We keep hearing the same thing from rope-access crews, tower riggers and rescue teams: climbing long ropes by hand wears people out, and a petrol winch is too heavy and too loud. I'd like us to build a portable, battery-powered rope ascender: it climbs a fixed rope with a person or goods hanging from it, and brings them down again. Figure on 200 a year. Build cost should stay under €3,500, with no more than €25,000 of tooling in total.

Most lifts are about 120 kg, but it has to manage 200 kg, at 15 m/min or better. Ropes are EN 1891 static, 10 to 12 mm, up to 200 m long. The load goes on with a normal EN 362 karabiner (up to 13 mm stock) or a sling. One charge should take a 90 kg person up at least 400 m in total, and the battery must change in the field without tools. One person carries it, so keep it under 17 kg, and it has to fit a van locker 350 wide, 400 deep and 350 high.

It works outdoors in rain, IP54, from -10 to 45 °C, and the user wears gloves. The rider controls speed and direction with one hand and needs a stop within reach of the other. When it hauls goods, someone on the ground must be able to run it. If the power fails or the rider lets go, it stops and holds. With a dead battery the rider must still be able to get down from the top of a 200 m rope with 200 kg on, no faster than 0.6 m/s.

## Design

**What hangs on the rope**

The machine climbs with its load, so I allow 13 kg for it: 213 kg × 9.81 = 2,090 N of rope pull. At 15 m/min that is 520 W at the rope. The hardest case is a dead-battery descent. At about 0.5 m/s, 200 m and 200 kg become nearly 400 kJ of heat in seven minutes.

**Main choices**

| Question | Chosen | Alternative, and why it loses |
|---|---|---|
| Moving the rope | One wedging sheave | A storage drum carries the rope: 200 m at about 75 g/m is 15 kg of a 17 kg limit. A smooth capstan needs a pull ratio of about 40, four turns at friction 0.15, and stands 48 mm out instead of one groove |
| Reduction | Two planetary stages in line | A 40:1 worm at about 65% efficiency cuts the range from 500 m to about 360 m, below target |
| Powered descent | Braking resistor | A full battery at the top of the rope can't take the charge |
| Dead-battery descent | Centrifugal brake | Feathering the 0.9 kg holding brake would heat it by about 900 K |
| Structure | Two milled plates, posts, sheet shell | A cast housing puts tooling money into one part |

**Gripping a rope that nobody pulls**

The tail hangs slack, so the groove must wedge the rope by itself. Each flank stands at 8 degrees, which holds if friction exceeds tan 8° = 0.14. The sheave is 120 mm across. Below its flared mouth the groove narrows from 12 mm to 5.8 mm at the 72 mm root. Loaded rope lies on a 90 to 100 mm circle. Thirty slanted flutes in each flank draw it in.

Wedged rope has to be lifted out again. A fixed steel wedge carries a 4 mm tongue, 0.7 mm above the root and with about 1 mm each side. Its tip lies 1.7 mm under the deepest rope. Two dowels set that gap, since screw clearance would use it up. The tail leaves through a channel 15 mm square.

A sprung stainless band keeps the rope in the sheave. It is shut by a bought past-centre latch with a safety catch.

**Turning the sheave**

| | At the sheave |
|---|---|
| Needed, 200 kg: 2,090 N × 0.05 m | 105 N m |
| Motor, 3.1 N m × 40.4 × 0.9 | 113 N m |
| Holding brake, 5 N m × 40.4 | 202 N m |

Both stages use 17, 37 and 91 teeth in one ring gear, so one broach cuts both: (1 + 91/17)² = 40.4. At 70 rpm the motor turns 2,825 rpm, under its rated 3,000.

The sheave overhangs its front bearing by 32 mm. Two 6205 bearings sit 26 mm apart, so the front one carries 2,090 × 58/26 = 4.7 kN. At a 14 kN rating that gives (14/4.7)³, about 27 million turns, or some 6,000 hours. The 25 mm shaft is weakest at its keyed end. Counted as 17 mm round between the two keyways, it sees 65 MPa in bending and 109 MPa in torsion, about 200 MPa combined, so it is heat-treated 42CrMo4. The keyways' notch effect and fatigue are still to be worked out before release.

**Coming down, with power and without**

On a powered descent the motor brakes into a finned 750 W resistor with its own fan. With 200 kg it takes about 620 W.

Without power, the rider pulls a ball lock pin and holds a release lever against the spring-applied brake. The centrifugal brake then limits speed. It gives 2.4 N m at 3,700 rpm, which is 92 rpm at the sheave, or 0.48 m/s and 930 W. It stands in open air behind the box, where a fan on the same shaft blows along a finned cooler. The cooler is shrunk onto the stainless drum. Heat can open that fit, so three dogs on the drum carry the torque. The cowl holds the fan blades 5 mm behind its 8 mm inlets, the least that EN ISO 13857 allows for round holes of that size.

**From sheave to karabiner**

The rope load passes from sheave to shaft, reducer nose, front plate and load eye; shell and posts stay out of it. The plate is 12 mm thick inside its 10 mm rim, pocketed to 6 mm. The eye hangs on a boss milled in the plate, so its two M6 screws only keep it there.

The eye leans forward 32 degrees, and a bevel on the plate's edge leaves a throat of about 15 mm. Each 8.5 × 6 mm leg takes 980 N at about 12 mm: 980 × 12/51 = 230 MPa, plus 19 MPa of tension. Plain structural steel would leave little margin, so it is 42CrMo4 hardened to 40 HRC.

**Hands and battery**

A twist grip gives speed and direction, 30 degrees each way, and springs back to neutral. It counts only while the thumb holds an enable button. The shell steps in to leave 30 mm behind the grip for gloves. The stop button is on the opposite wall, and a radio receiver serves the person on the ground.

Thirteen 21700 cells give 46.8 V and 234 Wh. At 60% overall efficiency, 842 kJ × 0.6/(103 × 9.81) = 500 m for a 90 kg person. The pack slides along a T-rail onto a floating plug, and a hand-pulled plunger locks it. Battery and resistor cage sit side by side and form the feet.

With the battery out, the cage alone would tip at about 5 degrees. So a leg of 3 mm sheet, screwed under the lower handle bracket, reaches down to 1 mm above the floor. The centre of mass then lies about 70 mm behind the cage's front edge and 175 mm up, and the machine tips at about 22 degrees (tan 22° = 70/175). The leg stands 56 mm clear of the battery, which leaves room for a gloved hand.

**What 200 a year allows**

The cost aim keeps moulds to the battery case and the rubber grip; the cooler's section also needs an extrusion die, and the ring gear its broach. Motor, holding brake, centrifugal shoes, latch, fans and switches are bought.

| Pieces | Material | Process |
|---|---|---|
| Front and rear plates | 6061-T6 | milled |
| Shell, cage, lever guard, leg | 5052-H32 | laser-cut, bent |
| Sheave halves | 304 | turned, flutes milled |
| Reducer nose, motor housing | 6061-T6 | turned, drilled |
| Gears, motor shaft | 16MnCr5 | turned; hobbed or broached; case-hardened |
| Output shaft | 42CrMo4 | turned, ground |
| Load eye | 42CrMo4 | laser-cut, bent, hardened |
| Wedge | C45 | milled |
| Guard band | 301 spring steel | laser-cut, rolled |
| Drum cooler | 6063-T6 | sawn from extrusion, machined |
| Battery case | PC-ABS V0 | injection moulded |
| Battery lid, cell holders | PA12 | printed from powder |

Laser cutting asks for flat blanks with plain bends. Moulding asks for 1 degree of draft on the case. Printing lets the lid hold its T-slot and locking lug in one piece.

**Rain and leads**

Gaskets are squeezed from 3 to 2.4 mm under both plates. Lip seals close both ends of the drive, and leads leave through grommets. No electrical lead crosses a moving joint: the grip's sensor body is fixed, and the battery connects by its plug. Leads to the controller have slack, so the rear plate comes 100 mm off before they are unplugged.

**Building and opening it**

The drive is built as one unit, from nose to centrifugal brake, and screwed to the front plate. Sheave, wedge, roller and band follow from the front. The equipped shell slides over the posts, then the release lever screws in through its boot. The rear plate, with controller, drum and cooler, closes the box with four screws. Removing it gives access to the electronics and the centrifugal shoes.

**Check against the brief**

| Target | Verdict |
|---|---|
| 200 kg | 113 against 105 N m calculated; only 8% spare, or 7% with a 15 kg machine, and it rests on 90% gear efficiency, so to be tested |
| 15 m/min | Met on a charged battery: 19.8 on the smallest rope circle; about 16 estimated on a nearly flat one, too close to call, so to be tested with 200 kg |
| 10 to 12 mm rope, up to 200 m | Groove and channel fit; grip on wet and icy rope to be tested |
| Karabiner of 13 mm, or sling | Met: throat about 15 mm; eye to be proof-loaded |
| 400 m per charge | 500 m estimated, 490 m with a 15 kg machine, to be tested |
| Battery change without tools | Met, but see below |
| Under 17 kg | To be weighed: 13 kg planned, perhaps 15 as built, before the entry and outer guards |
| 350 × 400 × 350 mm | Met: 287 wide, 330 deep before the outer guard, 316 high |
| IP54, -10 to 45 °C | To be tested |
| Gloves, one-hand control, stop at the other hand | Laid out for it; reach and feel in gloves to be tested |
| Run from the ground | Receiver fitted; its hand transmitter isn't in the model and is still to be chosen; range to be tested |
| Stops and holds | Torque met, 202 against 105 N m; stopping to be tested |
| Dead-battery descent under 0.6 m/s | 0.48 calculated; speed and heat over 200 m to be tested |
| €3,500 and €25,000 tooling | Not costed, so quotes are needed before release; only two moulds, one extrusion die and one broach, shared gear teeth, sheet parts and bought units serve it |

Trade-offs, of which I accept only the first as it stands:
- The rope passes behind a closed roller, so it is threaded from its end and the machine can't join a rope midway.
- The rope's entry to the sheave stays open to fingers. It needs a fixed guard between the tail's way out and the sheave that lets only the loaded rope through; its opening and distance from the sheave are to be worked out, and threading in gloves tested.
- After a long unpowered descent the cooler is estimated at 210 K above the air. A yellow label on the rear plate, above the cowl, warns of it and asks for time to cool before the battery is changed; how long is to be tested. An outer guard, spaced off the cowl but open where the battery's lug slides out 2.4 mm from it, must keep hands from the rest of the hot parts; its own temperature and its effect on the cooling air are to be tested.

Open points:
- Entry guard and outer guard aren't in the model that follows, and their weight comes on top of the 15 kg.
- Both needs are missed until then and hold up its release, because fingers and skin depend on them.

design.py (build123d, millimetres) builds the pieces and their assembly, and ends with product, the parts list, where each made piece names the folder of its shop programs. Its other words: bodies: what moves as one, the first standing still; joins: how the copies of a body hold; joints: a tree, each at 0 in the pose drawn; after: joints that move first; holds_by: the pair that keeps a setting, or hand, or load; stops: copies that meet at the end of a range; couples: gears, screws, belts and cables; followers: pushed along until they touch; springs: their two ends; cables: drawn only; order: each copy with the way it comes from, and how far; show: about six seconds of the product at work; comes_out: pulls right out; slack: loose by nature, but captive; planet: wheels on a carrier; bends: pressed aside as the other moves; limbs: a latch, tab or flap that bends as part of its piece; yearly: how many are made in a year; spec: the ratings, loads, sizes and flows of such a product; aside: pushed off its place meanwhile; drives: what moves each axis; tools: tool points with their payload. Part 1 of 5:

FILE: design.py
"""Portable battery rope ascender: one traction sheave, in-line planetary drive, twist grip, slide-in battery."""

import math
from functools import cache

from build123d import *


# Places on the plates are (x, h): x from the middle, h above the plates' lower edge. Depths run back from the front face.

# Plates and posts
PLATE_W, PLATE_H, BASE = 200, 224, 92  # BASE: the plates' lower edge above the floor
FRONT_T, EDGE_R, CORNER_R = 10, 5, 2
DEPTH, REAR_T, REAR_EDGE_R = 218, 6, 3
LAND, LAND_PLAY, RIB, RIB_W = 2, 0.8, 2.5, 3  # each plate's land centres its gasket, and ribs on it the welded shell
RIB_LEFT, RIB_RIGHT, RIB_ACROSS = (40, 184), (60, 125), (12, 65)  # from, to; none crosses the shell's seams
CORNERS = [(x, PLATE_H / 2 + h) for x in (-89, 89) for h in (-96.5, 96.5)]
CORNER_SINK_D, CORNER_SINK, REAR_SINK = 10, 5.5, 4
POST_D, POST_L, POST_THREAD = 10, DEPTH - FRONT_T - REAR_T - 2 * LAND, 14
POCKET_R = 9
FRONT_WEB, FRONT_POCKETS = 6, [(-88, 72, -62, 198), (-72, 72, -32, 132), (40, 128, 72, 149), (2, 8, 80, 31)]
REAR_WEB, REAR_POCKETS = 3, [(-81, 8, 10, 100), (-91, 25, -39, 127), (-69, 178, -11, 214), (5, 178, 63, 214)]
PIN_POCKETS = [(53, 146, 73, 172), (-79, 146, -59, 172), (3, 130, 33, 149)]  # they leave 5 under the power plugs' solder cups
REAR_RING_D, REAR_RING_R = 98, 7  # the plate stays thick round the tail collar

# Shell
SHELL_W, SHELL_H, SHELL_T, SHELL_R = 196, 220, 2, 3
WAIST_X, WAIST_H, WAIST_ANGLE = 80, 120, 45  # the right wall steps in behind the grip, and leaves 30 for gloved fingers
WAIST_SLOPE = (SHELL_W / 2 - WAIST_X) / math.tan(math.radians(WAIST_ANGLE))
GASKET_T, GASKET_SET, GASKET_W = 3, 2.4, 4.2  # 40 Shore A; free and squeezed thickness
SHELL_L = DEPTH - FRONT_T - REAR_T - 2 * GASKET_SET
UNDERSIDE = BASE + (PLATE_H - SHELL_H) / 2

# Sheave
AXIS = (20, 80)
SHEAVE_D, SHEAVE_FACE_D, SHEAVE_GAP, SHEAVE_OUT = 120, 110, 5, 30
GROOVE_OUT, GROOVE_HALF, MOUTH_D, MOUTH_HALF = 16.5, 8, 116, 6  # a flared mouth leads the rope in
GROOVE_ANGLE, ROOT_D, ROPE_CIRCLE = 8, 72, 100  # under the friction angle, so rope of 10 to 12 stays wedged until the tongue lifts it; loaded, it lies on 90 to 100
ROOT_HALF = MOUTH_HALF - (MOUTH_D - ROOT_D) / 2 * math.tan(math.radians(GROOVE_ANGLE))
FLUTES, FLUTE_BALL, FLUTE_ENDS = 30, 10, ((43.5, 0, 1.5), (54, 6, 2.2))  # radius, angle, depth: the ribs between are 1 to 2 wide, and slant so that the load draws the rope in
SHEAVE_PILOT, SHEAVE_HUB, SHEAVE_PCD, SHEAVE_SINK_Z = 46, 38, 60, 4.2
CAP_D, CAP_T, DISH_D, DISH = 90, 3, 20, 1
LABEL_D, LABEL_BORE, LABEL_T = 82, 47, 0.3
WARNING, WARNING_AT = (90, 30, 4), (-3, 175)  # the label on the rear plate that warns of the hot cooler: width, height, corners

# Raised strip, wedge, guide pin
STRIP_T, STRIP_LEFT, STRIP_RIGHT, STRIP_TOP, STRIP_R = 4, -65, 17, 218, 5
STRIP_STEP, STRIP_FOOT, STRIP_CLEAR = (-44, 135), 100, 46
WEDGE = [(-19.5, 141), (17.5, 141), (17.5, 148), (-10.5, 176.5), (-19.5, 176.5)]
WEDGE_OUT, WEDGE_SCREWS, WEDGE_SINK_D, WEDGE_SINK = 26, [(-13.5, 165), (6, 147)], 9, 5.5
WEDGE_DOWELS, WEDGE_DOWEL_DEEP = [(-14.5, 146), (-2.5, 154.5)], 6.5  # they set the tongue's gap and take the rope's thrust
TONGUE_T, TONGUE_GAP, TONGUE_TIP, TONGUE_FROM, TONGUE_TO = 4, 0.7, 0.6, 50, 100  # from and to in degrees round the sheave; its tip lies 1.7 under the deepest rope, and rises at 16 degrees
CHANNEL_W, CHANNEL_START, CHANNEL_END = 15, (47, 115), (-16.5, WEDGE[-1][1])  # the rope's way out is 15 square, behind the front lips of wedge and arm
GUIDE, GUIDE_D, GUIDE_OUT, GUIDE_STUD = (-25.5, 171), 11.5, 25, 15
GUIDE_SLOT = (7, 1.5, 1.2)  # length, width, depth

# Fairlead
ROLLER_X, ROLLER_H, ROLLER_SPAN, ROLLER_OUT = -33, 204, 44, 28
ROLLER_POSTS = [(ROLLER_X + side * ROLLER_SPAN / 2, ROLLER_H) for side in (-1, 1)]
WEAR_T, WEAR_W = 3, 19
FOOT_D, FOOT_L, FOOT_BEVEL, BLOCK_W, BLOCK_H, BLOCK_L, BLOCK_BEVEL = 22, 13, 1, 12, 15, 15, 2
ROLLER_D, ROLLER_L = 14, ROLLER_SPAN - BLOCK_W - 1.2
AXLE_D, AXLE_HEAD_D, AXLE_HEAD_T, AXLE_SLOT, BUSH_D, BUSH_L, ROLLER_POST_THREAD = 7, 9.5, 1.2, (6, 1.5, 1), 10, 8, 12.5

# Band arm, guard band, latch and catch
PIVOT, PIVOT_D, PIVOT_FOOT_D, EYE_R = (9, 185), 6, 10, 4.5
ARM_BACK, ARM_OUT, ARM_TIP_LAND = 11, 27, 0.6
ARM_KNEE, ARM_HEEL = (8.5, 169.5), (27, 151.5)
BAND_T, BAND_W, BAND_OUT = 0.8, 20, 27
BAND_CENTRE, BAND_R, BAND_WIDE_R = (AXIS[0], AXIS[1] - 1.5), 62, 80
BAND_ANGLES, BAND_FLAT = (45, 18, -135, -171), 1  # where its three curves begin and end
BAND_HEAD, BAND_TAIL = 57, 46  # its straight ends
BAND_SPRUNG = (9, 29, 2)  # its curves are rolled so many degrees less: it pulls 5 N on the latch and lies on its stop
DOWEL_D, DOWEL_L = 5, 22  # two locate the wedge; a third, behind the arm, keeps the band 1.5 off the rims
ARM_TIP, ARM_ELBOW, BAND_SCREWS, BAND_SCREW_OUT = 12, 62, (29, 48), 18  # along the band's head, from its first curve
LATCH_AT, LATCH_W, LATCH_T, LATCH_RIVETS = 41.5, 15, 1, (-18, -26)  # along the band's tail; the rivets from the lever's pivot
LATCH_PIVOT, HOOK_PIVOT, HOOK_WIRE, LATCH_PIN = (0, 7.5), (-10, 5.4), 2, 2.5
HOOK_LEG, HOOK_SLOT, LATCH_OPEN = 5, (2.6, 21), 140  # the hook returns behind the post's head: no side force cams it off, and it needs the 7 of slack that the open lever gives
LATCH_RIB, LATCH_RIB_W, LATCH_RIB_T = ((-16, 5.3), (-29, 3.6)), 2.8, 0.6  # embossed in each cheek of the lever
SAFETY_AT, SAFETY_T, SAFETY_W, SAFETY_BARB, SAFETY_SWING = -29.5, 0.6, 5, (1.3, 6.8, 9.3), 15  # the safety catch's barb: reach, underside, top
CATCH, CATCH_W, CATCH_R, CATCH_FOOT_D, CATCH_FOOT, CATCH_NECK_D, CATCH_NECK, CATCH_OUT = (-52.5, 143), 9, 0.8, 8.8, 5, 5.5, (13, 20), 24

# Load eye
LOAD_X, LOAD_W, LOAD_T, LOAD_DEPTH = -52, 44, 6, 4
LOAD_BEND_H, LOAD_BEND_R, LOAD_LEAN, LOAD_LEG, LOAD_TIP_R = 11, 18, 32, 19.5, 1.5
LOAD_WINDOW, LOAD_WINDOW_TOP, LOAD_BAR, LOAD_WINDOW_R = 27, 22, 7, 4
LOAD_SCREWS = [(-28, 57), (-16, 41)]
LOAD_LOBE = [(LOAD_X + LOAD_W / 2, 20), (-3, 36), (-25, 70), (LOAD_X - LOAD_W / 2, 33)]
LOAD_PLAY, LOAD_NOTCH_H, LOAD_RELIEF = 0.4, 4.5, 2.4
THROAT_RUN, THROAT_DEEP, THROAT_H = 10, 9.5, -0.5  # the plate's edge is bevelled between the legs, which leaves 15 for an EN 362 karabiner
SLING_R, SLING_RUN_OUT = 2, 4  # the bar's upper edges are rounded for the sling

# Handle
GRIP_X, GRIP_DEPTH, HANDLE_H = 124, 85, 222
BOSS_D, BOSS_L, LIP_D, LIP_T = 40, 28, 43, 7
GRIP_D, GRIP_FLARE, GRIP_PITCH, GRIP_RINGS, GRIP_LINES, GRIP_CORE = 28, 7, 23, 6, 6, 20
GRIP_L = HANDLE_H - 2 * BOSS_L - 2
WALL = SHELL_W / 2 - GRIP_X  # the shell's side, from the grip's axis
FLANGE_T, FLANGE_W, WEB_W, BRACKET_SCREW, BRACKET_SCREW_Z = 5, 80, 30, 32, 22.5
CUP_D, CUP_DEEP, CUP_HOLE_R, CUP_HOLE_ANGLE, CUP_THREAD = 34, 9, 12.5, 60, 7.5
JOURNAL_D, JOURNAL_PLAY, GRIP_BUSH_D, GRIP_BUSH_L, GRIP_BUSH_FLANGE = 12, 0.1, 14, 7, 20
PUSHER_D, PUSHER_L, PUSHER_BORE, PUSHER_NOSE, PUSHER_Z, GRIP_FLAT = 10, 18, 7, 4, 15, 2  # greased
SPRING_D, SPRING_WIRE, SPRING_COILS, SPRING_FREE, SPRING_L = 6.5, 0.8, 9, 28, -WALL - GRIP_FLAT - PUSHER_NOSE
STUB_D, STUB_FLAT, STUB_L = 6, 1.5, 5.5  # D shaft of the potentiometer
WELL, WELL_D, WELL_DEEP, WIRE_HOLE_D, WIRE_Z = (-8.5, 10.2), 7, 25.5, 6, 23
DRAIN_D = 3  # the lower cup drains; the potentiometer sits dry in the upper one
LEG_T, LEG_R, LEG_W, LEG_NOTCH, LEG_IN, LEG_OUT, LEG_LIFT = 3, 3, 76, 40, -17, LIP_D / 2, 1  # it keeps the machine upright without its battery; the notch clears the drain plug
LEG_L, LEG_SCREWS = BASE + (PLATE_H - HANDLE_H) / 2 - LEG_LIFT, [(-8, -27), (-8, 27)]
TWIST, STOP_HUB_D, STOP_ARM_L, STOP_T = 30, 18, 14, 4  # the arm meets the heads of two screws

# Cage
CAGE_LEFT, CAGE_W, CAGE_FRONT, CAGE_T, CAGE_R = -86, 115, 20, 1.5, 1.5
CAGE_L, CAGE_FLANGE, CAGE_RELIEF, CAGE_SEAM = 180, 16, 1.5, 0.5
SLOT_W, SLOT_L, SLOT_PITCH, SLOT_FIRST, SLOT_COLUMNS, SLOT_ROWS = 3, 17.5, 8.8, 4.5, 12, ((46, 73.5), (27.5, 55, 82.5))
SLOT_TOP, SIDE_COLUMNS = 87, 17
GRILLE_W, GRILLE_L, GRILLE_PITCH, GRILLE_COLUMNS, GRILLE_ROWS = 5, 33, 7, 11, (28, 64)  # the resistor blows straight out through the rear wall; all other slots feed its fan
CAGE_SCREWS, CAGE_ACCESS_D = [(x, y) for x in (11, CAGE_W - 11) for y in (10.5, CAGE_L - 10.5)], 9

# Battery
PACK_X, PACK_LEFT, PACK_FRONT, PACK_FRONT_R, PACK_REAR_R = 58, -28, 14, 14, 6
PACK_SIDE = [(0, 20.3), (4, 22.3), (66, 23.4), (75, 25.9), (78.5, 26)]  # height and x of its right side
PACK_GRIP = [(4, 23.5), (12, 24.8), (24, 25.7), (36, 26.5), (47, 27.3), (54, 26), (62, 23)]  # and of the finger grip on it
GRIP_RIBS, GRIP_RIB_T, GRIP_RIB_ROOT = (26, 31, 36), 1.8, 21.5  # the grip is ribs
PACK_TOP, LID_TOP, LID_RIGHT = PACK_SIDE[-1][0], BASE - 0.5, 28.5
PACK_DRAFT, PACK_FOOT = 1, 2
PACK_WALL, PACK_FLOOR, LIP_DEEP, LIP_W, LID_PLAY = 2.4, 3, 2, 1.5, 0.3
PACK_SCREWS, PACK_SEAT, PACK_SEAT_T, PACK_WELL_D, PACK_BOSS_D, LID_BOSS_D = [(9.5, 26.5), (9.5, 205)], 66, 2.5, 6.4, 9.8, 9.5
CELL_D, CELL_L, CELL_Z, LINK_T, PAD_T = 21.2, 70.2, 5.5, 0.3, 3  # 21700 cells
CELL_X, CELL_Y, CELL_STAGGER, CELL_PITCH = -2.4, 39, 9.75, 22.5
CELLS = [(CELL_X + (CELL_STAGGER if k % 2 else -CELL_STAGGER), CELL_Y + k * CELL_PITCH / 2) for k in range(13)]
SERIES = CELLS[::-2] + CELLS[1::2]
HOLDER_W, HOLDER_L, HOLDER_T = 43.5, 160, 8
TAB_W, TAB_FOLD, BMS_W, BMS_T = 10, 7, 32, 3  # flat tabs lead from the end cells to the management board
RAIL_FROM, RAIL_TO, RAIL_Z, RAIL_HEAD, RAIL_HEAD_T, RAIL_NECK, RAIL_PLAY = 30, 160, 83, 32, 4, 24, 0.3
RAIL_SCREWS, RAIL_SINK, RAIL_R, RAIL_WAY, RAIL_WAY_D = (42, 78, 114), 4.4, 3, 132, 17.5
RAIL_H = UNDERSIDE - RAIL_Z
MOUTH_FLARE, MOUTH_L, RAIL_NOSE = 2.5, 14, 1.5  # the T-slot's lead-in, and the rail's
PLUG_SEAL_T, PLUG_SEAL_SET = 3, 2  # closed-cell foam round each pin, between the plugs' faces: free and squeezed
PLUG_W, PLUG_T, PLUG_L, PACK_PLUG_AT = 16, 7, 16, RAIL_TO + PLUG_SEAL_SET
PLUG_MOUNT, PLUG_PIN, PLUG_PIN_IN, PLUG_LEAD_IN, SOCKET_LEAD_IN = 1.5, 3.5, 10, 0.8, 0.5  # sponge rubber centres the rail's plug, and cones lead its pins in
PLUG_FLANGE_T, PLUG_END_PLAY, PLUG_FLOAT = 4, 0.1, 0.4  # its flange stands in a slot across the rail, under the shell's floor, and takes the contacts' push and pull
LID_DRAIN = (5, 4, 0.7)  # across the T-slot's blind end: width, height, and depth under the slot's floor
PACK_GASKET_T, PACK_GASKET_SET = 3, 2.1  # closed-cell foam, free and squeezed
O_RING_D, O_RING_CORD, O_RING_SET, O_RING_SEAT_D = 3, 1.5, 1.2, 6.6  # between the bosses of case and lid
LID_HOLLOWS, LID_ROOF = [(-23.5, 30, -19, 154), (-23.5, 166, -10.5, 212), (10.5, 166, 20, 197)], 2.5
LUG_W, LUG_T, LOCK_H = 20, 22, 12
KEEPER_D, KEEPER_NECK_D, KEEPER_GROOVE, KEEPER_AT, KEEPER_L, KEEPER_STUD = 12, 6, 4.6, 14, 25, 9  # its cone presses down the plunger, which clicks into its groove
PLUNGER_D, PLUNGER_PIN, PLUNGER_TRAVEL, PLUNGER_THREAD, PLUNGER_AF, PLUNGER_HEX, PLUNGER_KNOB, PLUNGER_KNOB_H = 8, 4, 4, 15, 10, 5, 18, 17
INSERT_D, INSERT_L = 10, 12.7  # the plunger screws into a heat-set insert
LUG_FOOT = LOCK_H - KEEPER_NECK_D / 2 - 0.1 - PLUNGER_TRAVEL - PLUNGER_THREAD

# Reducer, with its stations as depths behind the front face
MODULE, SUN_TEETH, PLANET_TEETH, RING_TEETH, BACKLASH = 1, 17, 37, 91, 0.08
STAGE_RATIO = 1 + RING_TEETH / SUN_TEETH
ORBIT, PLANET_ANGLES = MODULE * (SUN_TEETH + PLANET_TEETH) / 2, (0, 120, 240)
PLANET_PIN, THRUST_T, THRUST_PLAY = 10, 0.5, 0.1
PIN_TIGHT, SEAT_TIGHT, STEEL_TIGHT = 0.03, 0.02, 0.01  # press fits of pins, and of outer rings in aluminium and in steel
PIN_SEAT, CUP_SEAT = PLANET_PIN - PIN_TIGHT, 13.98  # the needle cups sit in 14 N6 and run on h6 pins
OUTPUT_PLANET_W, INPUT_PLANET_W, CHEEK_T, CHEEK_BORE, CARRIER_T, CARRIER_LOBE, SUN_HEX = 16, 10, 3, 22, 6, 9, 12
STAY_D, STAY_SPIGOT, STAY_HOLE, STAY_PCD = 6, (3, 2.5), 3.1, 36  # each cheek is pressed down onto three stays, which set the planets' end float
SHAFT_END, FRONT_BEARING, REAR_BEARING, OUTPUT_FLANGE, OUTPUT_FACE, CARRIER_AT = -25.5, 8, 34, 55, 63, 84
SHAFT_D, KEY_W, KEY_H, KEY_L, KEY_DEEP, SHAFT_THREAD = 25, 8, 7, 20, 4, 18  # two DIN 6885 keys
SHAFT_BORE, SHAFT_BORE_L = 13, 36  # it is hollow behind the front bearing
NOSE_PILOT, NOSE_PCD, NOSE_FLANGE_D, NOSE_WAIST, SEAL_D, SLEEVE_D = 62, 78, 90, (26, 49, 64), 47, 30
RING_AT, RING_L, RING_D, RING_PILOT, RING_RECESS, TIE_PCD, TIE_FLANGE = 61, 43, 112, 95, 2.5, 103, 8
RING_WAIST, SCALLOP_W, SCALLOP_SPAN = 101, 12, 40  # the ring is milled lighter between its bolts

# Motor and brake
MOTOR_AT, MOTOR_L, MOTOR_D, MOTOR_FLANGE, SHIELD_T, SHIELD_PCD = RING_AT + RING_L, 57, 97, 10, 5, 91
PINION_AT, PINION_BEARING, STACK_AT, TAIL_BEARING = CARRIER_AT + CARRIER_T + THRUST_T + THRUST_PLAY, 112, 119, 156
STATOR_D, STATOR_BORE, STACK, WINDING, AIR_GAP, ROTOR_BORE = 85, 63, 30, 5.5, 0.6, 51
HUB_AT, HUB_L, HUB_KEY_AT, BRAKE_KEY_AT, HUB_HOLE_D, HUB_HOLE_PCD = 122, 31, 127, 167, 9, 37
MOTOR_WALL, MOTOR_BOSS_D, MOTOR_WAIST = (3, 7), 39, (91.5, 34)  # the bearing's wall, from and to; the waist's diameter and length
NOTCHES, NOTCH_DEEP = ((270, 18), (180, 8)), 7.5  # ways for the phase and Hall leads: angle, width
SHIELD_AT = MOTOR_AT + MOTOR_L
BRAKE_AT, BRAKE_D, BRAKE_L, BRAKE_PCD, BRAKE_ANGLES = SHIELD_AT + SHIELD_T, 87, 36.3, 72, (90, 210, 330)
YOKE_AT, YOKE_BOSS, YOKE_W, RELEASE, LEVER_D, LEVER_L = BRAKE_AT + 24, 58, 11, 8, 8, 82
LEVER_SWING = (AXIS[0] + SHELL_W / 2) * math.tan(math.radians(RELEASE))
BOOT_AT, BOOT_HOLE, BOOT_LIP, BOOT_NECK, BOOT_L, BOOT_T = (YOKE_AT - LEVER_SWING / 2, AXIS[1]), 34, 38, 7.5, 50, 1.2  # the lever keeps 3 clear of it at both ends of its swing
GUARD_FROM, GUARD_L, GUARD_W, GUARD_H, GUARD_T, GUARD_R = 150, 59, 59.5, 43, 2, 2  # a channel that stands higher than the lever's knob
GUARD_SCREWS, GUARD_HOLE = [(y, AXIS[1] + side * 19) for y in (158, 202) for side in (-1, 1)], BOOT_LIP + 2
LOCK_PIN_AT, LOCK_PIN_D, LOCK_PIN_GRIP, LOCK_PIN_TIP, LOCK_PIN_BALL, LOCK_PIN_OVER = (YOKE_AT - 10, 13), 6, 60, 7, 2.2, 7  # depth, and out from the wall: it bars the lever after 3 of free play
LOCK_PIN_SHOULDER, LOCK_PIN_HANDLE = (10, 2), (32, 12, 13)

# Centrifugal brake, in the open air behind the rear plate
# With the hand release pulled and no electrics it holds 200 kg to 0.5 m/s, which is 930 W. Its own fan carries that off on a descent of any height:
# the cooler settles 210 K above the air and the linings 280 K, and they bear 450 C
COLLAR_AT, COLLAR_L, COLLAR_BORE, COLLAR_WEB, COLLAR_PLAY, COLLAR_LEAD_IN, BRAKE_RECESS = BRAKE_AT + BRAKE_L, 13.5, 81, 3, 0.1, 0.8, (52, 0.8)  # the tail collar shuts the box, and centres the rear plate on the shaft
COLLAR_GROOVE, COLLAR_O_RING = (9.2, 2.65, 84.8), (86.4, 2)  # from, width, diameter; middle and cord
TAIL_SEAL, TAIL_SEAL_AT, TAIL_BOSS, BONDED_SEAL = (14, 24), 0.6, (30, 8), (4.5, 7, 1)
DRUM_AT, DRUM_BORE, DRUM_D, DRUM_L, DRUM_TIGHT, DRUM_SEAT = DEPTH - 1, 88, 91, 29, 0.08, (91.1, 1.5)  # plate and drum draw off over shoes and fan
DRUM_VENTS, DRUM_VENT_D, DRUM_VENT_AT = 6, 6, 6
DOG_L, DOG_PLAY, DOG_WAY_W, DOG_WAY_TO, DOG_WAY_R = 4, 0.6, 5, 46, 0.4  # three dogs on the drum's end stand in keyways of the cooler, and hold it when heat opens the shrink fit
COOLER_GAP, COOLER_L, COOLER_BORE, COOLER_CORE, COOLER_D, COOLER_FINS, COOLER_FIN_T, COOLER_ROOT_R = 10, 40, DRUM_BORE, 96.5, 128, 72, 1.5, 0.8  # the air leaves by the gap at the plate
COOLER_AT, PORT_D, PORT_BORE, PORT_SLIT, PORT_WEB = DEPTH + COOLER_GAP, 9, 5.2, 2.5, 3  # the screws pass freely, so the drum alone centres the cooler
COWL_PCD, COWL_FIRST, COWL_HOLE, COWL_GAP, COWL_BORE, COWL_T, COWL_R = 108, 90, 4.8, 22, 128.6, 1.2, 5  # the gap sets the fan's blades beyond a fingertip's reach through the inlets, to EN ISO 13857
COWL_END, INLET_D, INLET_PITCH, INLET_FIELD = COOLER_AT + COOLER_L + COWL_GAP, 8, 10, 73
GOVERNOR_AT, GOVERNOR_L, GOVERNOR_BORE, GOVERNOR_HUB_D, TAIL_KEYS, TAIL_END = 226, 14, 12, 22, (228, 267.5), 283
SHOE_AT, SHOE_W, SHOE_BORE, SHOE_GAP, SPIDER_W, GARTER_D, GARTER_WIRE = 230, 14, 70, 0.6, 4, 78, 4
BLOWER_SPACER, BLOWER_HUB, BLOWER_D, BLOWER_EYE, BLOWER_BACK, BLOWER_W, BLOWER_T, BLOWER_BLADES = (12.2, 16, 25), (20, 15), 86, 36, 4.5, 15.5, 1.5, 9
BLOWER_AT = GOVERNOR_AT + GOVERNOR_L + BLOWER_SPACER[2]

# Electrics
BOARD_W, BOARD_H, BOARD_T, BOARD_AT, BOARD_LIFT = 156, 82, 1.6, (-3, 173), 3
BOARD_HOLES = [(x, y) for x in (-73, 0, 73) for y in (-36, 36)]
COOL_PAD, COOL_PAD_AT = (108, 20, 3.5), (0, -13)  # the board squeezes it
SOCKETS = {"supply": (66, -14), "motor": (20, -32), "resistor": (-66, -14), "brake": (-12, -35), "hall": (-44, -35),
           "stop": (-70, 5), "switch": (-70, 22), "radio": (-54, 35), "grip": (-20, 35), "contactor": (52, 35), "enable": (-38, 35), "cooling": (-58, -35)}
MOTOR_PIN_PITCH, MOTOR_PEGS = 5.7, [(SOCKETS["motor"][0] + side * 10.87, SOCKETS["motor"][1] - 3.18) for side in (-1, 1)]  # Molex Mega-Fit
STOP_AT, SWITCH_AT, RADIO_AT, PANEL_HOLE, RADIO_HOLE = (70, 150), (70, 100), (135, 135), 16.2, 8.2  # depth and height on the left wall, at the free hand
ENABLE_AT, BUTTON_TRAVEL = (62, 156), 2.5  # on the right wall, under the thumb of the hand on the grip
CONTACTOR_AT, FUSE_AT, EARS = (58, 182), (26, 182), 24
FUSE_STUD_AT, FUSE_STUD_L, FUSE_H, KEY_FUSE, KEY_FUSE_AT, KEY_FUSE_TAB = 12, 9, 18, (28, 10, 9), 10, 0.8  # the key line's fuse is bolted to the main fuse's stud
RESISTOR, RESISTOR_FEET, RESISTOR_LIFT, RESISTOR_FOOT_T, RESISTOR_GAP = (80, 80, 80), (46, 18), 8, 2, 1  # it hangs on spacers, clear of the box, with its outlet at the cage's grille
RESISTOR_AT = (CAGE_LEFT + CAGE_W / 2, CAGE_FRONT + CAGE_L - CAGE_T - RESISTOR_GAP - RESISTOR[1] / 2)
FIN_PITCH, FIN_GAP, FIN_COUNT, FIN_H, FAN_THREAD, TERMINAL_BOX = 3, 2.4, 26, 68, 13, (26, 20, 6)  # 0.29 m2 of fins: 620 W of a descent with 200 kg warm it by 85 K
FAN_S, FAN_T, FAN_PITCH, FAN_HOLE, FAN_FLANGE, FAN_BORE, FAN_HUB, FAN_BLADES, FAN_ARM, FAN_SHIELD_T = 80, 25, 71.5, 4.3, 4, 76.4, 35, 7, 3, 4
GROMMET_AT, GROMMET, WIRE_GROMMET, GLAND = (-42, 50), (14, 0), (5, 3.2), (16, 0)  # hole in the shell, bore
GROMMET_WAYS, CAGE_LANES, CAGE_LEAD = [(x, y) for y in (2.2, -2.2) for x in (-2.2, 2.2)], (0, 2, 1, 3), 2.8
POLE, POWER_LEAD, LOOP_R = 3.6, 4, 16  # a service loop is one turn of 100

# Needle bearing of the planets
NEEDLE_BEARING_BORE = 10  # shaft diameter, inside the needles
NEEDLE_BEARING_OD = 14  # outside diameter, once pressed in
NEEDLE_BEARING_L = 10  # width
NEEDLE_BEARING_NEEDLE = 1.5  # needle diameter
NEEDLE_BEARING_N = 18  # needles
NEEDLE_BEARING_WALL = 0.5  # cup wall

# Standard parts
PITCH = {3: 0.5, 4: 0.7, 5: 0.8, 6: 1, 8: 1.25}
CLEAR = {3: 3.4, 4: 4.5, 5: 5.5, 6: 6.6}
CAP_HEAD = {3: (5.5, 2.5), 4: (7, 3), 5: (8.5, 4), 6: (10, 5)}  # head, key
BUTTON_HEAD = {4: (7.6, 2.2, 2.5), 5: (9.5, 2.75, 3), 6: (10.5, 3.3, 4)}  # head, height, key
CLINCH = {4: (7.9, 5.4), 5: (8.7, 6.4)}  # body, shank
BEARINGS = {"6205": (25, 52, 15, 33.6), "688": (8, 16, 5, 10.6), "6804": (20, 32, 7, 23.8), "6902": (15, 28, 7, 19.2)}  # bore, outside, width, inner ring
UP = (Align.CENTER, Align.CENTER, Align.MIN)
DOWN = (Align.CENTER, Align.CENTER, Align.MAX)


def polar(radius, angle, about=(0, 0)):
    return about[0] + radius * math.cos(math.radians(angle)), about[1] + radius * math.sin(math.radians(angle))


def circle_of(diameter, count, first=0, about=(0, 0)):
    return [polar(diameter / 2, first + 360 * k / count, about) for k in range(count)]


def half_section(*corners):
    """(radius, z) round a turned piece, from corners (diameter, z) or (diameter, z, chamfer)."""
    points, out = [Vector(c[0] / 2, c[1]) for c in corners], []
    for k, corner in enumerate(corners):
        near = (points[k - 1], points[(k + 1) % len(points)])
        out += [points[k] + (p - points[k]).normalized() * corner[2] for p in near] if len(corner) > 2 else [points[k]]
    return [(round(p.X, 4), round(p.Y, 4)) for p in out]


def spun(section):
    with BuildSketch(Plane.XZ) as sketch:
        Polygon(*section, align=None)
    return sketch.sketch


def turned(section):
    with BuildPart() as piece:
        revolve(spun(section), Axis.Z)
    return piece.part


def tube(bore, outside, length, edge=0):
    ends = (edge,) if edge else ()
    return half_section((bore, 0, *ends), (outside, 0, *ends), (outside, length, *ends), (bore, length, *ends))


def drilled_deep(d, thread):
    """How deep a blind thread's core hole is drilled."""
    return thread + 2 * PITCH[d]


def tapped(d, thread):
    """The room of a blind thread, down from z = 0, with its core hole and the drill's point."""
    core, deep = d - PITCH[d], drilled_deep(d, thread)
    return turned(half_section((0, 0), (d, 0), (d, -thread), (core, -thread), (core, -deep), (0, -deep - core / 2 * math.tan(math.radians(20)))))


def pockets(boxes):
    with BuildSketch() as sketch:
        for x0, h0, x1, h1 in boxes:
            with Locations(((x0 + x1) / 2, (h0 + h1) / 2)):
                RectangleRounded(x1 - x0, h1 - h0, POCKET_R)
    return sketch.sketch


def shell_outline(inset=0):
    """The shell's section about its middle."""
    waist = [(SHELL_W / 2, WAIST_H / 2 + WAIST_SLOPE), (WAIST_X, WAIST_H / 2)]
    with BuildSketch() as sketch:
        Polygon(*[(x, -z) for x, z in waist], *waist[::-1], *[(a * SHELL_W / 2, b * SHELL_H / 2) for a, b in ((1, 1), (-1, 1), (-1, -1), (1, -1))], align=None)
        fillet(sketch.vertices().filter_by(lambda v: abs(v.X) > WAIST_X + 1), SHELL_R + SHELL_T)
        fillet(sketch.vertices().filter_by(lambda v: abs(v.X - WAIST_X) < 0.01), SHELL_R)
        if inset:
            offset(amount=-inset)
    return sketch.sketch


def land_outline():
    return Pos(0, PLATE_H / 2) * shell_outline(SHELL_T + LAND_PLAY)


def ribs_outline():
    inset = SHELL_T + LAND_PLAY + RIB_W / 2
    low, high = [PLATE_H / 2 + side * (SHELL_H / 2 - inset) for side in (-1, 1)]
    with BuildSketch() as sketch:
        for x, (start, end) in ((inset - SHELL_W / 2, RIB_LEFT), (WAIST_X - inset, RIB_RIGHT)):
            with Locations((x, (start + end) / 2)):
                Rectangle(RIB_W, end - start)
        with Locations(*[(side * sum(RIB_ACROSS) / 2, h) for side, h in ((-1, high), (1, high), (1, low))]):
            Rectangle(RIB_ACROSS[1] - RIB_ACROSS[0], RIB_W)
    return sketch.sketch


def plate_outline():
    with BuildSketch() as sketch:
        with Locations((0, PLATE_H / 2)):
            RectangleRounded(PLATE_W, PLATE_H, CORNER_R)
    return sketch.sketch


def teeth_outline(teeth, inner=False):
    """Involute teeth of 20 degrees, the first on +x. With inner: the room inside a ring gear."""
    pitch = MODULE * teeth / 2
    base = pitch * math.cos(math.radians(20))
    tip, root = (pitch + 1.25 * MODULE, pitch - MODULE) if inner else (pitch + MODULE, pitch - 1.25 * MODULE)
    thick = math.pi * MODULE / 2 + (BACKLASH if inner else -BACKLASH)
    involute = lambda r: math.tan(a := math.acos(min(base / r, 1))) - a
    half = lambda r: math.degrees(thick / 2 / pitch + involute(pitch) - involute(r))
    low = max(root, base)
    flank = (low, (2 * low + tip) / 3 + 0.15 * MODULE, tip)
    edges = []
    for k in range(teeth):
        at, step = 360 * k / teeth, 360 / teeth
        rise, fall = [polar(r, at - half(r)) for r in flank], [polar(r, at + half(r)) for r in flank[::-1]]
        edges += [Edge.make_three_point_arc(*rise), Edge.make_line(rise[-1], fall[0]), Edge.make_three_point_arc(*fall)]
        floor = [fall[-1], polar(root, at + half(low)), polar(root, at + step - half(low)), polar(low, at + step - half(low))]
        floor = floor if low > root else floor[1:3]
        edges += [Edge.make_line(a, b) for a, b in zip(floor, floor[1:])]
    return Face(Wire(edges))


# ---------------------------------------------------------------- the box

def load_eye_outline(low, play=0):
    """The flat of the load eye, down to the height low."""
    with BuildSketch() as sketch:
        Polygon((LOAD_X - LOAD_W / 2, low), (LOAD_X + LOAD_W / 2, low), *LOAD_LOBE, align=None)
        fillet(sketch.vertices().filter_by(lambda v: v.Y > low + 1), 8)
        with Locations((LOAD_X, LOAD_WINDOW_TOP - 40)):
            RectangleRounded(LOAD_WINDOW, 80, LOAD_WINDOW_R, mode=Mode.SUBTRACT)
        if play:
            offset(amount=play)
            with Locations((LOAD_X, LOAD_WINDOW_TOP - 5)):  # the boss bears on the window's top edge
                RectangleRounded(LOAD_WINDOW - 2 * play, 10, LOAD_WINDOW_R, mode=Mode.SUBTRACT)
    return sketch.sketch


def load_notches(top):
    leg = (LOAD_W - LOAD_WINDOW) / 2
    with BuildSketch() as sketch:
        with Locations(*[(LOAD_X + side * (LOAD_W - leg) / 2, top - 12) for side in (-1, 1)]):
            RectangleRounded(leg + 2 * LOAD_PLAY, 24, 2.2)
    return sketch.sketch


def throat_bevel():
    """Down from z = 0, along x."""
    with BuildPart() as room:
        with BuildSketch(Plane.YZ):
            Polygon((0, -THROAT_DEEP), (THROAT_DEEP, 0), (-THROAT_DEEP, 0), align=None)
        extrude(amount=THROAT_RUN / 2, both=True)
        with GridLocations(THROAT_RUN, 0, 2, 1):
            Cone(0, THROAT_DEEP, THROAT_DEEP, align=DOWN)
    return room.part


NOSE_SCREWS = circle_of(NOSE_PCD, 6, about=AXIS)
EAR_HOLES = [(x, h + side * EARS) for x, h in (CONTACTOR_AT, FUSE_AT) for side in (-1, 1)]
EAR_THREAD = 8


@cache
def make_front_plate():
    back = -FRONT_T - LAND
    with BuildPart() as plate:
        with Locations((0, PLATE_H / 2, 0)):
            Box(PLATE_W, PLATE_H, FRONT_T, align=DOWN)
        fillet(plate.edges().group_by(Axis.Z)[-1], EDGE_R)
        extrude(plate_outline(), -FRONT_T, mode=Mode.INTERSECT)
        extrude(Pos(0, 0, back) * land_outline(), LAND)
        extrude(Pos(0, 0, back) * ribs_outline(), -RIB)
        extrude(Pos(0, 0, -FRONT_WEB) * pockets(FRONT_POCKETS), back, mode=Mode.SUBTRACT)
        extrude(Pos(0, 0, -LOAD_DEPTH) * load_eye_outline(-10, LOAD_PLAY), back, mode=Mode.SUBTRACT)
        extrude(Pos(0, 0, -LOAD_RELIEF) * load_notches(LOAD_BEND_H + 2.5), back, mode=Mode.SUBTRACT)
        extrude(load_notches(LOAD_NOTCH_H), back, mode=Mode.SUBTRACT)
        with Locations((LOAD_X, THROAT_H)):
            add(throat_bevel(), mode=Mode.SUBTRACT)
        with Locations(*CORNERS):
            CounterBoreHole(CLEAR[5] / 2, CORNER_SINK_D / 2, CORNER_SINK)
        with Locations(AXIS):
            Hole(NOSE_PILOT / 2)
        with Locations(*NOSE_SCREWS, *LOAD_SCREWS, *ROLLER_POSTS):
            Hole(CLEAR[6] / 2)
        with Locations(PIVOT):
            CounterSinkHole(PIVOT_D / 2, PIVOT_D / 2 + 0.3, counter_sink_angle=90)
        for places, d in (([GUIDE], 6), (WEDGE_SCREWS, 5), ([CATCH], 3), (DOWELS, DOWEL_D - PIN_TIGHT)):
            with Locations(*places):
                Hole(d / 2)
        with Locations(*[Location((x, h, back), (180, 0, 0)) for x, h in EAR_HOLES]):
            add(tapped(4, EAR_THREAD), mode=Mode.SUBTRACT)
    return plate.part


BOARD_SCREWS = [(BOARD_AT[0] + x, BOARD_AT[1] + y) for x, y in BOARD_HOLES]
LOCK_AT = (PACK_X, LOCK_H)
COWL_THREADS = [(AXIS[0] + x, AXIS[1] - y) for x, y in circle_of(COWL_PCD, 3, COWL_FIRST)]


def rear_pockets():
    with BuildSketch() as sketch:
        add(pockets(REAR_POCKETS))
        with Locations(AXIS):
            Circle(REAR_RING_D / 2, mode=Mode.SUBTRACT)
        fillet(sketch.vertices().filter_by(lambda v: abs(math.dist((v.X, v.Y), AXIS) - REAR_RING_D / 2) < 0.01), REAR_RING_R)
        add(pockets(PIN_POCKETS))
    return sketch.sketch


@cache
def make_rear_plate():
    with BuildPart() as plate:
        with Locations((0, PLATE_H / 2, 0)):
            Box(PLATE_W, PLATE_H, REAR_T, align=UP)
        fillet(plate.edges().group_by(Axis.Z)[0], REAR_EDGE_R)
        extrude(plate_outline(), REAR_T, mode=Mode.INTERSECT)
        extrude(Pos(0, 0, REAR_T) * land_outline(), LAND)
        extrude(Pos(0, 0, REAR_T + LAND) * ribs_outline(), RIB)
        extrude(Pos(0, 0, REAR_WEB) * rear_pockets(), REAR_T + LAND, dir=(0, 0, 1), mode=Mode.SUBTRACT)
        with Locations((*AXIS, REAR_T + LAND)):
            CounterSinkHole(DRUM_BORE / 2, DRUM_BORE / 2 + COLLAR_LEAD_IN, counter_sink_angle=90)
        with Locations(AXIS):
            Cylinder(DRUM_SEAT[0] / 2, DRUM_SEAT[1], align=UP, mode=Mode.SUBTRACT)
        with Locations(*[Location(c, (180, 0, 0)) for c in [(x, h, 0) for x, h in CORNERS]]):
            CounterBoreHole(CLEAR[5] / 2, CORNER_SINK_D / 2, REAR_SINK)
        for places, d in ((BOARD_SCREWS, 3), (COWL_THREADS, 4), ([LOCK_AT], 6)):
            with Locations(*places):
                Hole(d / 2)
    return plate.part


POST = half_section((0, 0), (POST_D, 0, 0.3), (POST_D, POST_L, 0.3), (0, POST_L))


@cache
def make_corner_post():
    with BuildPart() as post:
        revolve(spun(POST), Axis.Z)
        with Locations((0, 0, POST_L), Location((0, 0, 0), (180, 0, 0))):
            add(tapped(5, POST_THREAD), mode=Mode.SUBTRACT)
    return post.part


def gasket_outline():
    inner = SHELL_T + LAND_PLAY - 0.1
    with BuildSketch() as sketch:
        add(shell_outline(inner - GASKET_W))
        add(shell_outline(inner), mode=Mode.SUBTRACT)
    return sketch.sketch


@cache
def make_gasket():
    with BuildPart() as gasket:
        extrude(gasket_outline(), GASKET_T)
    return gasket.part


# Holes in the shell's floor (x, depth, diameter) and in its walls (depth, height over the middle, diameter)
CAGE_NUTS = [(CAGE_LEFT + x, CAGE_FRONT + y) for x, y in CAGE_SCREWS]
RESISTOR_NUTS = [(RESISTOR_AT[0] + a * RESISTOR_FEET[0], RESISTOR_AT[1] + b * RESISTOR_FEET[1]) for a in (-1, 1) for b in (-1, 1)]
FLOOR_NUTS = CAGE_NUTS + RESISTOR_NUTS + [(PACK_X, y) for y in RAIL_SCREWS]
WALL_NUTS = [(GRIP_DEPTH + a * BRACKET_SCREW, b * (HANDLE_H / 2 - BRACKET_SCREW_Z)) for b in (-1, 1) for a in (-1, 1)]
FLOOR_HOLES = [(*p, CLINCH[4][1]) for p in FLOOR_NUTS] + [(*GROMMET_AT, GROMMET[0]), (PACK_X, RAIL_WAY, GLAND[0])]
WALL_HOLES = {1: [(*p, CLINCH[5][1]) for p in WALL_NUTS] + [(GRIP_DEPTH - WELL[1], HANDLE_H / 2 - WIRE_Z, WIRE_GROMMET[0]), (ENABLE_AT[0], ENABLE_AT[1] - PLATE_H / 2, PANEL_HOLE)],
              -1: [(y, h - PLATE_H / 2, d) for places, d in (([STOP_AT, SWITCH_AT], PANEL_HOLE), ([RADIO_AT], RADIO_HOLE), ([BOOT_AT], BOOT_HOLE), (GUARD_SCREWS, CLINCH[4][1])) for y, h in places]}
SHELL_FROM = FRONT_T + GASKET_SET


def shell_half(side):
    """One of two channels, butt-welded along the middle of roof and floor."""
    with BuildPart() as shell:
        with BuildSketch(Plane.XZ):
            add(shell_outline())
            add(shell_outline(SHELL_T), mode=Mode.SUBTRACT)
            with Locations((-side * SHELL_W / 2, 0)):
                Rectangle(SHELL_W, 2 * SHELL_H, mode=Mode.SUBTRACT)
        extrude(amount=SHELL_L, dir=(0, 1, 0))
        for x, y, d in FLOOR_HOLES:
            with Locations((x, y - SHELL_FROM, -SHELL_H / 2)):
                Cylinder(d / 2, 3 * SHELL_T, mode=Mode.SUBTRACT)
        with BuildSketch(Plane.YZ):
            for y, z, d in WALL_HOLES[side]:
                with Locations((y - SHELL_FROM, z)):
                    Circle(d / 2)
        extrude(amount=side * SHELL_W / 2, mode=Mode.SUBTRACT)
    return shell.part


@cache
def make_left_shell():
    return shell_half(-1)


@cache
def make_right_shell():
    return shell_half(1)


def cage_slots(first, columns):
    """(along, height, length) of each slot in a wall."""
    return [(first + k * SLOT_PITCH, (z - SLOT_L / 2 + top) / 2, top - z + SLOT_L / 2) for k in range(columns) for z in SLOT_ROWS[k % 2] for top in [min(z + SLOT_L / 2, SLOT_TOP)]]


FRONT_SLOTS = cage_slots(SLOT_FIRST, SLOT_COLUMNS)
GRILLE = [(CAGE_W / 2 + (k - (GRILLE_COLUMNS - 1) / 2) * GRILLE_PITCH, z, GRILLE_L) for k in range(GRILLE_COLUMNS) for z in GRILLE_ROWS]
SIDE_SLOTS = cage_slots((CAGE_L - (SIDE_COLUMNS - 1) * SLOT_PITCH) / 2, SIDE_COLUMNS)
CAGE_BEND = CAGE_R + CAGE_T
CAGE_NOTCH = CAGE_BEND + CAGE_RELIEF
CAGE_SIDE_H = UNDERSIDE - CAGE_BEND - CAGE_SEAM


@cache
def make_cage():
    with BuildPart() as cage:
        with BuildSketch(Plane.YZ):  # floor, front, rear and their flanges
            with Locations((CAGE_L / 2, UNDERSIDE / 2)):
                RectangleRounded(CAGE_L, UNDERSIDE, CAGE_BEND)
                RectangleRounded(CAGE_L - 2 * CAGE_T, UNDERSIDE - 2 * CAGE_T, CAGE_R, mode=Mode.SUBTRACT)
            with Locations((CAGE_L / 2, UNDERSIDE)):
                Rectangle(CAGE_L - 2 * CAGE_FLANGE, 4 * CAGE_T, mode=Mode.SUBTRACT)
        extrude(amount=CAGE_W)
        with Locations((0, CAGE_L / 2, 0), (CAGE_W, CAGE_L / 2, 0)):
            Box(2 * CAGE_BEND, CAGE_L, 2 * CAGE_NOTCH, mode=Mode.SUBTRACT)
        with Locations(*[(x, y, 0) for x in (0, CAGE_W) for y in (0, CAGE_L)]):  # corner reliefs
            Box(2 * CAGE_NOTCH, 2 * CAGE_NOTCH, 2 * CAGE_NOTCH, mode=Mode.SUBTRACT)
        with BuildSketch(Plane.XZ.offset(-CAGE_NOTCH)):  # the sides
            with Locations((CAGE_W / 2, UNDERSIDE)):
                RectangleRounded(CAGE_W, 2 * UNDERSIDE, CAGE_BEND)
                RectangleRounded(CAGE_W - 2 * CAGE_T, 2 * (UNDERSIDE - CAGE_T), CAGE_R, mode=Mode.SUBTRACT)
            with Locations((CAGE_W / 2, CAGE_NOTCH + UNDERSIDE)):
                Rectangle(2 * CAGE_W, 2 * UNDERSIDE, mode=Mode.SUBTRACT)
        extrude(amount=2 * CAGE_NOTCH - CAGE_L)
        with Locations(*[(x, CAGE_L / 2, CAGE_NOTCH) for x in (CAGE_T / 2, CAGE_W - CAGE_T / 2)]):
            Box(CAGE_T, CAGE_L - 2 * (CAGE_T + CAGE_SEAM), CAGE_SIDE_H - CAGE_NOTCH, align=UP)
        for plane, slots, width in ((Plane.XZ.offset(-CAGE_T), FRONT_SLOTS, SLOT_W), (Plane.XZ.offset(-CAGE_L), GRILLE, GRILLE_W), (Plane.YZ, SIDE_SLOTS, SLOT_W)):  # the right wall is whole, and shields the battery from the resistor
            with BuildSketch(plane):
                for length in {s[2] for s in slots}:
                    with Locations(*[s[:2] for s in slots if s[2] == length]):
                        SlotOverall(length, width, rotation=90)
            extrude(amount=CAGE_T, mode=Mode.SUBTRACT)
        with Locations(*[(x, y, UNDERSIDE) for x, y in CAGE_SCREWS]):
            Hole(CLEAR[5] / 2, CAGE_T)
        with Locations(*[(x, y, CAGE_T) for x, y in CAGE_SCREWS]):  # for the driver, and to drain
            Cylinder(CAGE_ACCESS_D / 2, CAGE_T, align=DOWN, mode=Mode.SUBTRACT)
    return cage.part


LEANING = Plane((LOAD_X, *polar(LOAD_BEND_R, -90 - LOAD_LEAN, (LOAD_BEND_H, LOAD_BEND_R))), x_dir=(1, 0, 0), z_dir=(0, *polar(1, 90 - LOAD_LEAN)))
SLING_SEAT, SLING_Y = LOAD_WINDOW - 2 * LOAD_WINDOW_R, LOAD_BAR - LOAD_LEG + SLING_RUN_OUT - SLING_R + 0.05


def sling_round():
    """What rounds one edge of the bar, down from z = 0; it runs out in the window's corners."""
    with BuildSketch(Plane.YZ) as half:
        Rectangle(SLING_RUN_OUT, SLING_R, align=(Align.MIN, Align.MAX))
        with Locations((SLING_RUN_OUT, -SLING_R)):
            Circle(SLING_R, mode=Mode.SUBTRACT)
    with BuildPart() as room:
        extrude(mirror(half.sketch, Plane.XZ, mode=Mode.PRIVATE), SLING_SEAT / 2, both=True)
        with Locations((-SLING_SEAT / 2, 0), (SLING_SEAT / 2, 0)):
            add(revolve(half.sketch, Axis.Z, mode=Mode.PRIVATE))
    return room.part


@cache
def make_load_eye():
    """Its front face lies on z = 0, over the plate's x and h."""
    leg = (LOAD_W - LOAD_WINDOW) / 2
    with BuildPart() as eye:
        extrude(load_eye_outline(LOAD_BEND_H), -LOAD_T)
        with BuildSketch(Plane.XZ.offset(-LOAD_BEND_H)):
            with Locations(*[(LOAD_X + side * (LOAD_W - leg) / 2, -LOAD_T / 2) for side in (-1, 1)]):
                Rectangle(leg, LOAD_T)
        revolve(axis=Axis((0, LOAD_BEND_H, LOAD_BEND_R), (-1, 0, 0)), revolution_arc=LOAD_LEAN)
        with BuildSketch(LEANING) as tip:
            Rectangle(LOAD_W, LOAD_LEG, align=(Align.CENTER, Align.MAX))
            fillet(tip.vertices().group_by(Axis.Y)[0], LOAD_TIP_R)
            RectangleRounded(LOAD_WINDOW, 2 * (LOAD_LEG - LOAD_BAR), LOAD_WINDOW_R, mode=Mode.SUBTRACT)
        extrude(amount=-LOAD_T)
        with Locations(LEANING.location * Pos(0, SLING_Y, 0.05), LEANING.location * Pos(0, SLING_Y, -LOAD_T - 0.05) * Rot(0, 180, 0)):
            add(sling_round(), mode=Mode.SUBTRACT)
        with Locations(*LOAD_SCREWS):
            Hole(3)
    return eye.part


# ---------------------------------------------------------------- sheave and rope fittings

WEB = GROOVE_OUT - SHEAVE_GAP  # from the sheave's back to the middle of its groove
CAP_SEAT = SHEAVE_OUT - CAP_T
SHEAVE_BACK = half_section((SHAFT_D, 0, 0.5), (SHEAVE_D, 0, 0.8), (SHEAVE_D, WEB - GROOVE_HALF, 0.6), (MOUTH_D, WEB - MOUTH_HALF), (ROOT_D, WEB - ROOT_HALF), (ROOT_D, WEB), (SHEAVE_PILOT - 0.04, WEB),
                           (SHEAVE_PILOT - 0.04, WEB + 2.5, 0.5), (SHEAVE_HUB, WEB + 2.5), (SHEAVE_HUB, CAP_SEAT - SHEAVE_GAP, 0.5), (SHAFT_D, CAP_SEAT - SHEAVE_GAP, 0.5))

SHEAVE_FRONT = half_section((SHEAVE_PILOT, 0, 0.6), (ROOT_D, 0), (ROOT_D, ROOT_HALF), (MOUTH_D, MOUTH_HALF), (SHEAVE_D, GROOVE_HALF, 0.6), (SHEAVE_D, CAP_SEAT - GROOVE_OUT), (SHEAVE_FACE_D, SHEAVE_OUT - GROOVE_OUT),
                            (CAP_D + 0.6, SHEAVE_OUT - GROOVE_OUT, 0.3), (CAP_D + 0.6, CAP_SEAT - GROOVE_OUT - 0.2), (SHEAVE_PILOT, CAP_SEAT - GROOVE_OUT - 0.2, 0.4))
CAP = half_section((CLEAR[6], -1), (SHAFT_D - 0.2, -1, 0.3), (SHAFT_D - 0.2, 0), (CAP_D, 0), (CAP_D, CAP_T, 0.3), (DISH_D, CAP_T), (11, CAP_T - DISH), (CLEAR[6], CAP_T - DISH))
SHEAVE_SCREWS = circle_of(SHEAVE_PCD, 6, 30)
KEYWAY_TO = SHAFT_D / 2 + 3.3


def flute_path(middle, side):
    """The ball's centre at both ends of a flute; side is the way from the groove's middle to the flank."""
    slope = math.radians(GROOVE_ANGLE)
    return [(*polar(r, angle), middle + side * (ROOT_HALF + (r - ROOT_D / 2) * math.tan(slope) - (FLUTE_BALL / 2 - deep) / math.cos(slope))) for r, angle, deep in FLUTE_ENDS]


def flute(middle, side):
    a, b = map(Vector, flute_path(middle, side))
    with BuildPart() as room:
        with BuildSketch(Plane(a, x_dir=b - a, z_dir=(b - a).cross(Vector(0, 0, side)))):
            with Locations(((b - a).length / 2, 0)):
                SlotCenterToCenter((b - a).length, FLUTE_BALL)
            split(bisect_by=Plane.XZ)
        revolve(axis=Axis(a, b - a))
    return room.part


@cache
def make_sheave_back():
    with BuildPart() as half:
        revolve(spun(SHEAVE_BACK), Axis.Z)
        with PolarLocations(0, FLUTES):
            add(flute(WEB, -1), mode=Mode.SUBTRACT)
        with Locations(*SHEAVE_SCREWS):
            Hole(3)
        Box(2 * KEYWAY_TO, KEY_W, 4 * SHEAVE_OUT, mode=Mode.SUBTRACT)
    return half.part


@cache
def make_sheave_front():
    with BuildPart() as half:
        revolve(spun(SHEAVE_FRONT), Axis.Z)
        with PolarLocations(0, FLUTES, start_angle=180 / FLUTES):
            add(flute(0, 1), mode=Mode.SUBTRACT)
        with Locations(*[(x, y, SHEAVE_SINK_Z) for x, y in SHEAVE_SCREWS]):
            Hole(CLEAR[6] / 2)
            Cylinder(5.5, SHEAVE_OUT, align=UP, mode=Mode.SUBTRACT)
    return half.part


@cache
def make_sheave_cap():
    return turned(CAP)


@cache
def make_label():
    return turned(tube(LABEL_BORE, LABEL_D, LABEL_T))


@cache
def make_warning_label():
    with BuildPart() as label:
        with BuildSketch():
            RectangleRounded(*WARNING)
        extrude(amount=LABEL_T)
    return label.part


STRIP_HOLES = [*[(p, CLEAR[6]) for p in (*ROLLER_POSTS, GUIDE, PIVOT)], *[(p, CLEAR[5]) for p in (*WEDGE_SCREWS, *WEDGE_DOWELS)], (CATCH, CLEAR[4])]


def strip_outline():
    with BuildSketch() as sketch:
        Polygon((STRIP_STEP[0], STRIP_FOOT), (STRIP_RIGHT, STRIP_FOOT), (STRIP_RIGHT, STRIP_TOP), (STRIP_LEFT, STRIP_TOP), (STRIP_LEFT, STRIP_STEP[1]), STRIP_STEP, align=None)
        with Locations(AXIS):
            Circle(STRIP_CLEAR, mode=Mode.SUBTRACT)
        fillet(sketch.vertices().group_by(Axis.Y)[-1], STRIP_R)
        fillet(sketch.vertices().filter_by(lambda v: v.Y < STRIP_STEP[1] + 1), 2)
        for place, d in STRIP_HOLES:
            with Locations(place):
                Circle(d / 2, mode=Mode.SUBTRACT)
    return sketch.sketch


@cache
def make_raised_strip():
    with BuildPart() as strip:
        extrude(strip_outline(), STRIP_T)
    return strip.part


def wedge_outline():
    with BuildSketch() as sketch:
        Polygon(*WEDGE, align=None)
        fillet(sketch.vertices(), 1)
    return sketch.sketch


def tongue_outline():
    """The blade that rides over the groove's root and lifts the rope out."""
    r = ROOT_D / 2 + TONGUE_GAP
    with BuildSketch() as sketch:
        with BuildLine():
            ThreePointArc(*[polar(r, a, AXIS) for a in (TONGUE_TO, (TONGUE_FROM + TONGUE_TO) / 2, TONGUE_FROM)])
            Polyline(polar(r, TONGUE_FROM, AXIS), polar(r + TONGUE_TIP, TONGUE_FROM, AXIS), WEDGE[2], (WEDGE[0][0] + 1, WEDGE[2][1]), (WEDGE[0][0] + 1, WEDGE[0][1]), polar(r, TONGUE_TO, AXIS))
        make_face()
    return sketch.sketch


TONGUE_Z = GROOVE_OUT - STRIP_T - TONGUE_T / 2
DOWEL_SEAT = DOWEL_D + 0.01
DOWEL_HOLE = half_section((0, 0), (DOWEL_SEAT + 0.6, 0), (DOWEL_SEAT, 0.3), (DOWEL_SEAT, WEDGE_DOWEL_DEEP + 1), (DOWEL_D - 0.2, WEDGE_DOWEL_DEEP + 1), (DOWEL_D - 0.2, WEDGE_DOWEL_DEEP + 2), (0, WEDGE_DOWEL_DEEP + 2.9))


def channel_outline():
    floor = Vector(CHANNEL_START) - Vector(CHANNEL_END)
    with BuildSketch(Plane(CHANNEL_END, x_dir=floor, z_dir=(0, 0, 1))) as sketch:
        Rectangle(3 * floor.length, CHANNEL_W, align=(Align.CENTER, Align.MIN))
    return sketch.sketch


@cache
def make_wedge():
    with BuildPart() as wedge:
        extrude(wedge_outline(), WEDGE_OUT - STRIP_T)
        extrude(Pos(0, 0, TONGUE_Z) * tongue_outline(), TONGUE_T, dir=(0, 0, 1))
        extrude(Pos(0, 0, GROOVE_OUT - STRIP_T) * channel_outline(), CHANNEL_W / 2, both=True, mode=Mode.SUBTRACT)
        with Locations(*[(x, h, WEDGE_OUT - STRIP_T) for x, h in WEDGE_SCREWS]):
            CounterBoreHole(CLEAR[5] / 2, WEDGE_SINK_D / 2, WEDGE_SINK)
        with Locations(*WEDGE_DOWELS):
            add(turned(DOWEL_HOLE), mode=Mode.SUBTRACT)
    return wedge.part


GUIDE_PIN = half_section((0, -GUIDE_STUD), (6, -GUIDE_STUD, 0.6), (6, -2), (4.6, -2), (4.6, 0), (GUIDE_D, 0), (GUIDE_D, GUIDE_OUT - STRIP_T, 0.4), (0, GUIDE_OUT - STRIP_T))


@cache
def make_guide_pin():
    with BuildPart() as pin:
        revolve(spun(GUIDE_PIN), Axis.Z)
        with BuildSketch(Plane.XY.offset(GUIDE_OUT - STRIP_T)):
            SlotOverall(*GUIDE_SLOT[:2])
        extrude(amount=-GUIDE_SLOT[2], mode=Mode.SUBTRACT)
    return pin.part


def wear_plate_outline():
    with BuildSketch() as sketch:
        SlotCenterToCenter(ROLLER_SPAN, WEAR_W)
        with GridLocations(ROLLER_SPAN, 0, 2, 1):
            Circle(CLEAR[6] / 2, mode=Mode.SUBTRACT)
    return sketch.sketch


@cache
def make_wear_plate():
    with BuildPart() as plate:
        extrude(wear_plate_outline(), WEAR_T)
    return plate.part


ROLLER_FOOT = half_section((0, 0), (FOOT_D, 0, 0.3), (FOOT_D, FOOT_L, FOOT_BEVEL), (0, FOOT_L))
AXLE_Z = ROLLER_OUT - STRIP_T - WEAR_T


@cache
def make_roller_post():
    with BuildPart() as post:
        with Locations((0, 0, FOOT_L)):
            Box(BLOCK_W, BLOCK_H, BLOCK_L, align=UP)
        chamfer(post.edges().filter_by(Axis.X).group_by(Axis.Z)[-1], BLOCK_BEVEL)
        revolve(spun(ROLLER_FOOT), Axis.Z)
        with Locations(Location((0, 0, AXLE_Z), (0, 90, 0))):
            Hole(AXLE_D / 2)
        with Locations(Location((0, 0, 0), (180, 0, 0))):
            add(tapped(6, ROLLER_POST_THREAD), mode=Mode.SUBTRACT)
    return post.part


ROLLER = tube(BUSH_D, ROLLER_D, ROLLER_L, 0.4)
AXLE_L = ROLLER_SPAN + BLOCK_W + 0.3  # the nut seats on the axle's shoulder, and leaves posts and roller free
AXLE = half_section((0, -AXLE_HEAD_T), (AXLE_HEAD_D, -AXLE_HEAD_T, 0.3), (AXLE_HEAD_D, 0), (AXLE_D - 0.04, 0), (AXLE_D - 0.04, AXLE_L, 0.3), (3.9, AXLE_L), (3.9, AXLE_L + 1.3), (5, AXLE_L + 1.3), (5, AXLE_L + 5.5, 0.5), (0, AXLE_L + 5.5))


@cache
def make_roller():
    return turned(ROLLER)


@cache
def make_roller_axle():
    with BuildPart() as axle:
        revolve(spun(AXLE), Axis.Z)
        with BuildSketch(Plane.XY.offset(-AXLE_HEAD_T)):
            SlotOverall(*AXLE_SLOT[:2])
        extrude(amount=AXLE_SLOT[2], mode=Mode.SUBTRACT)
    return axle.part


CLIP_Z, PIVOT_STUD = ARM_OUT - STRIP_T + 0.15, STRIP_T + FRONT_T + LAND
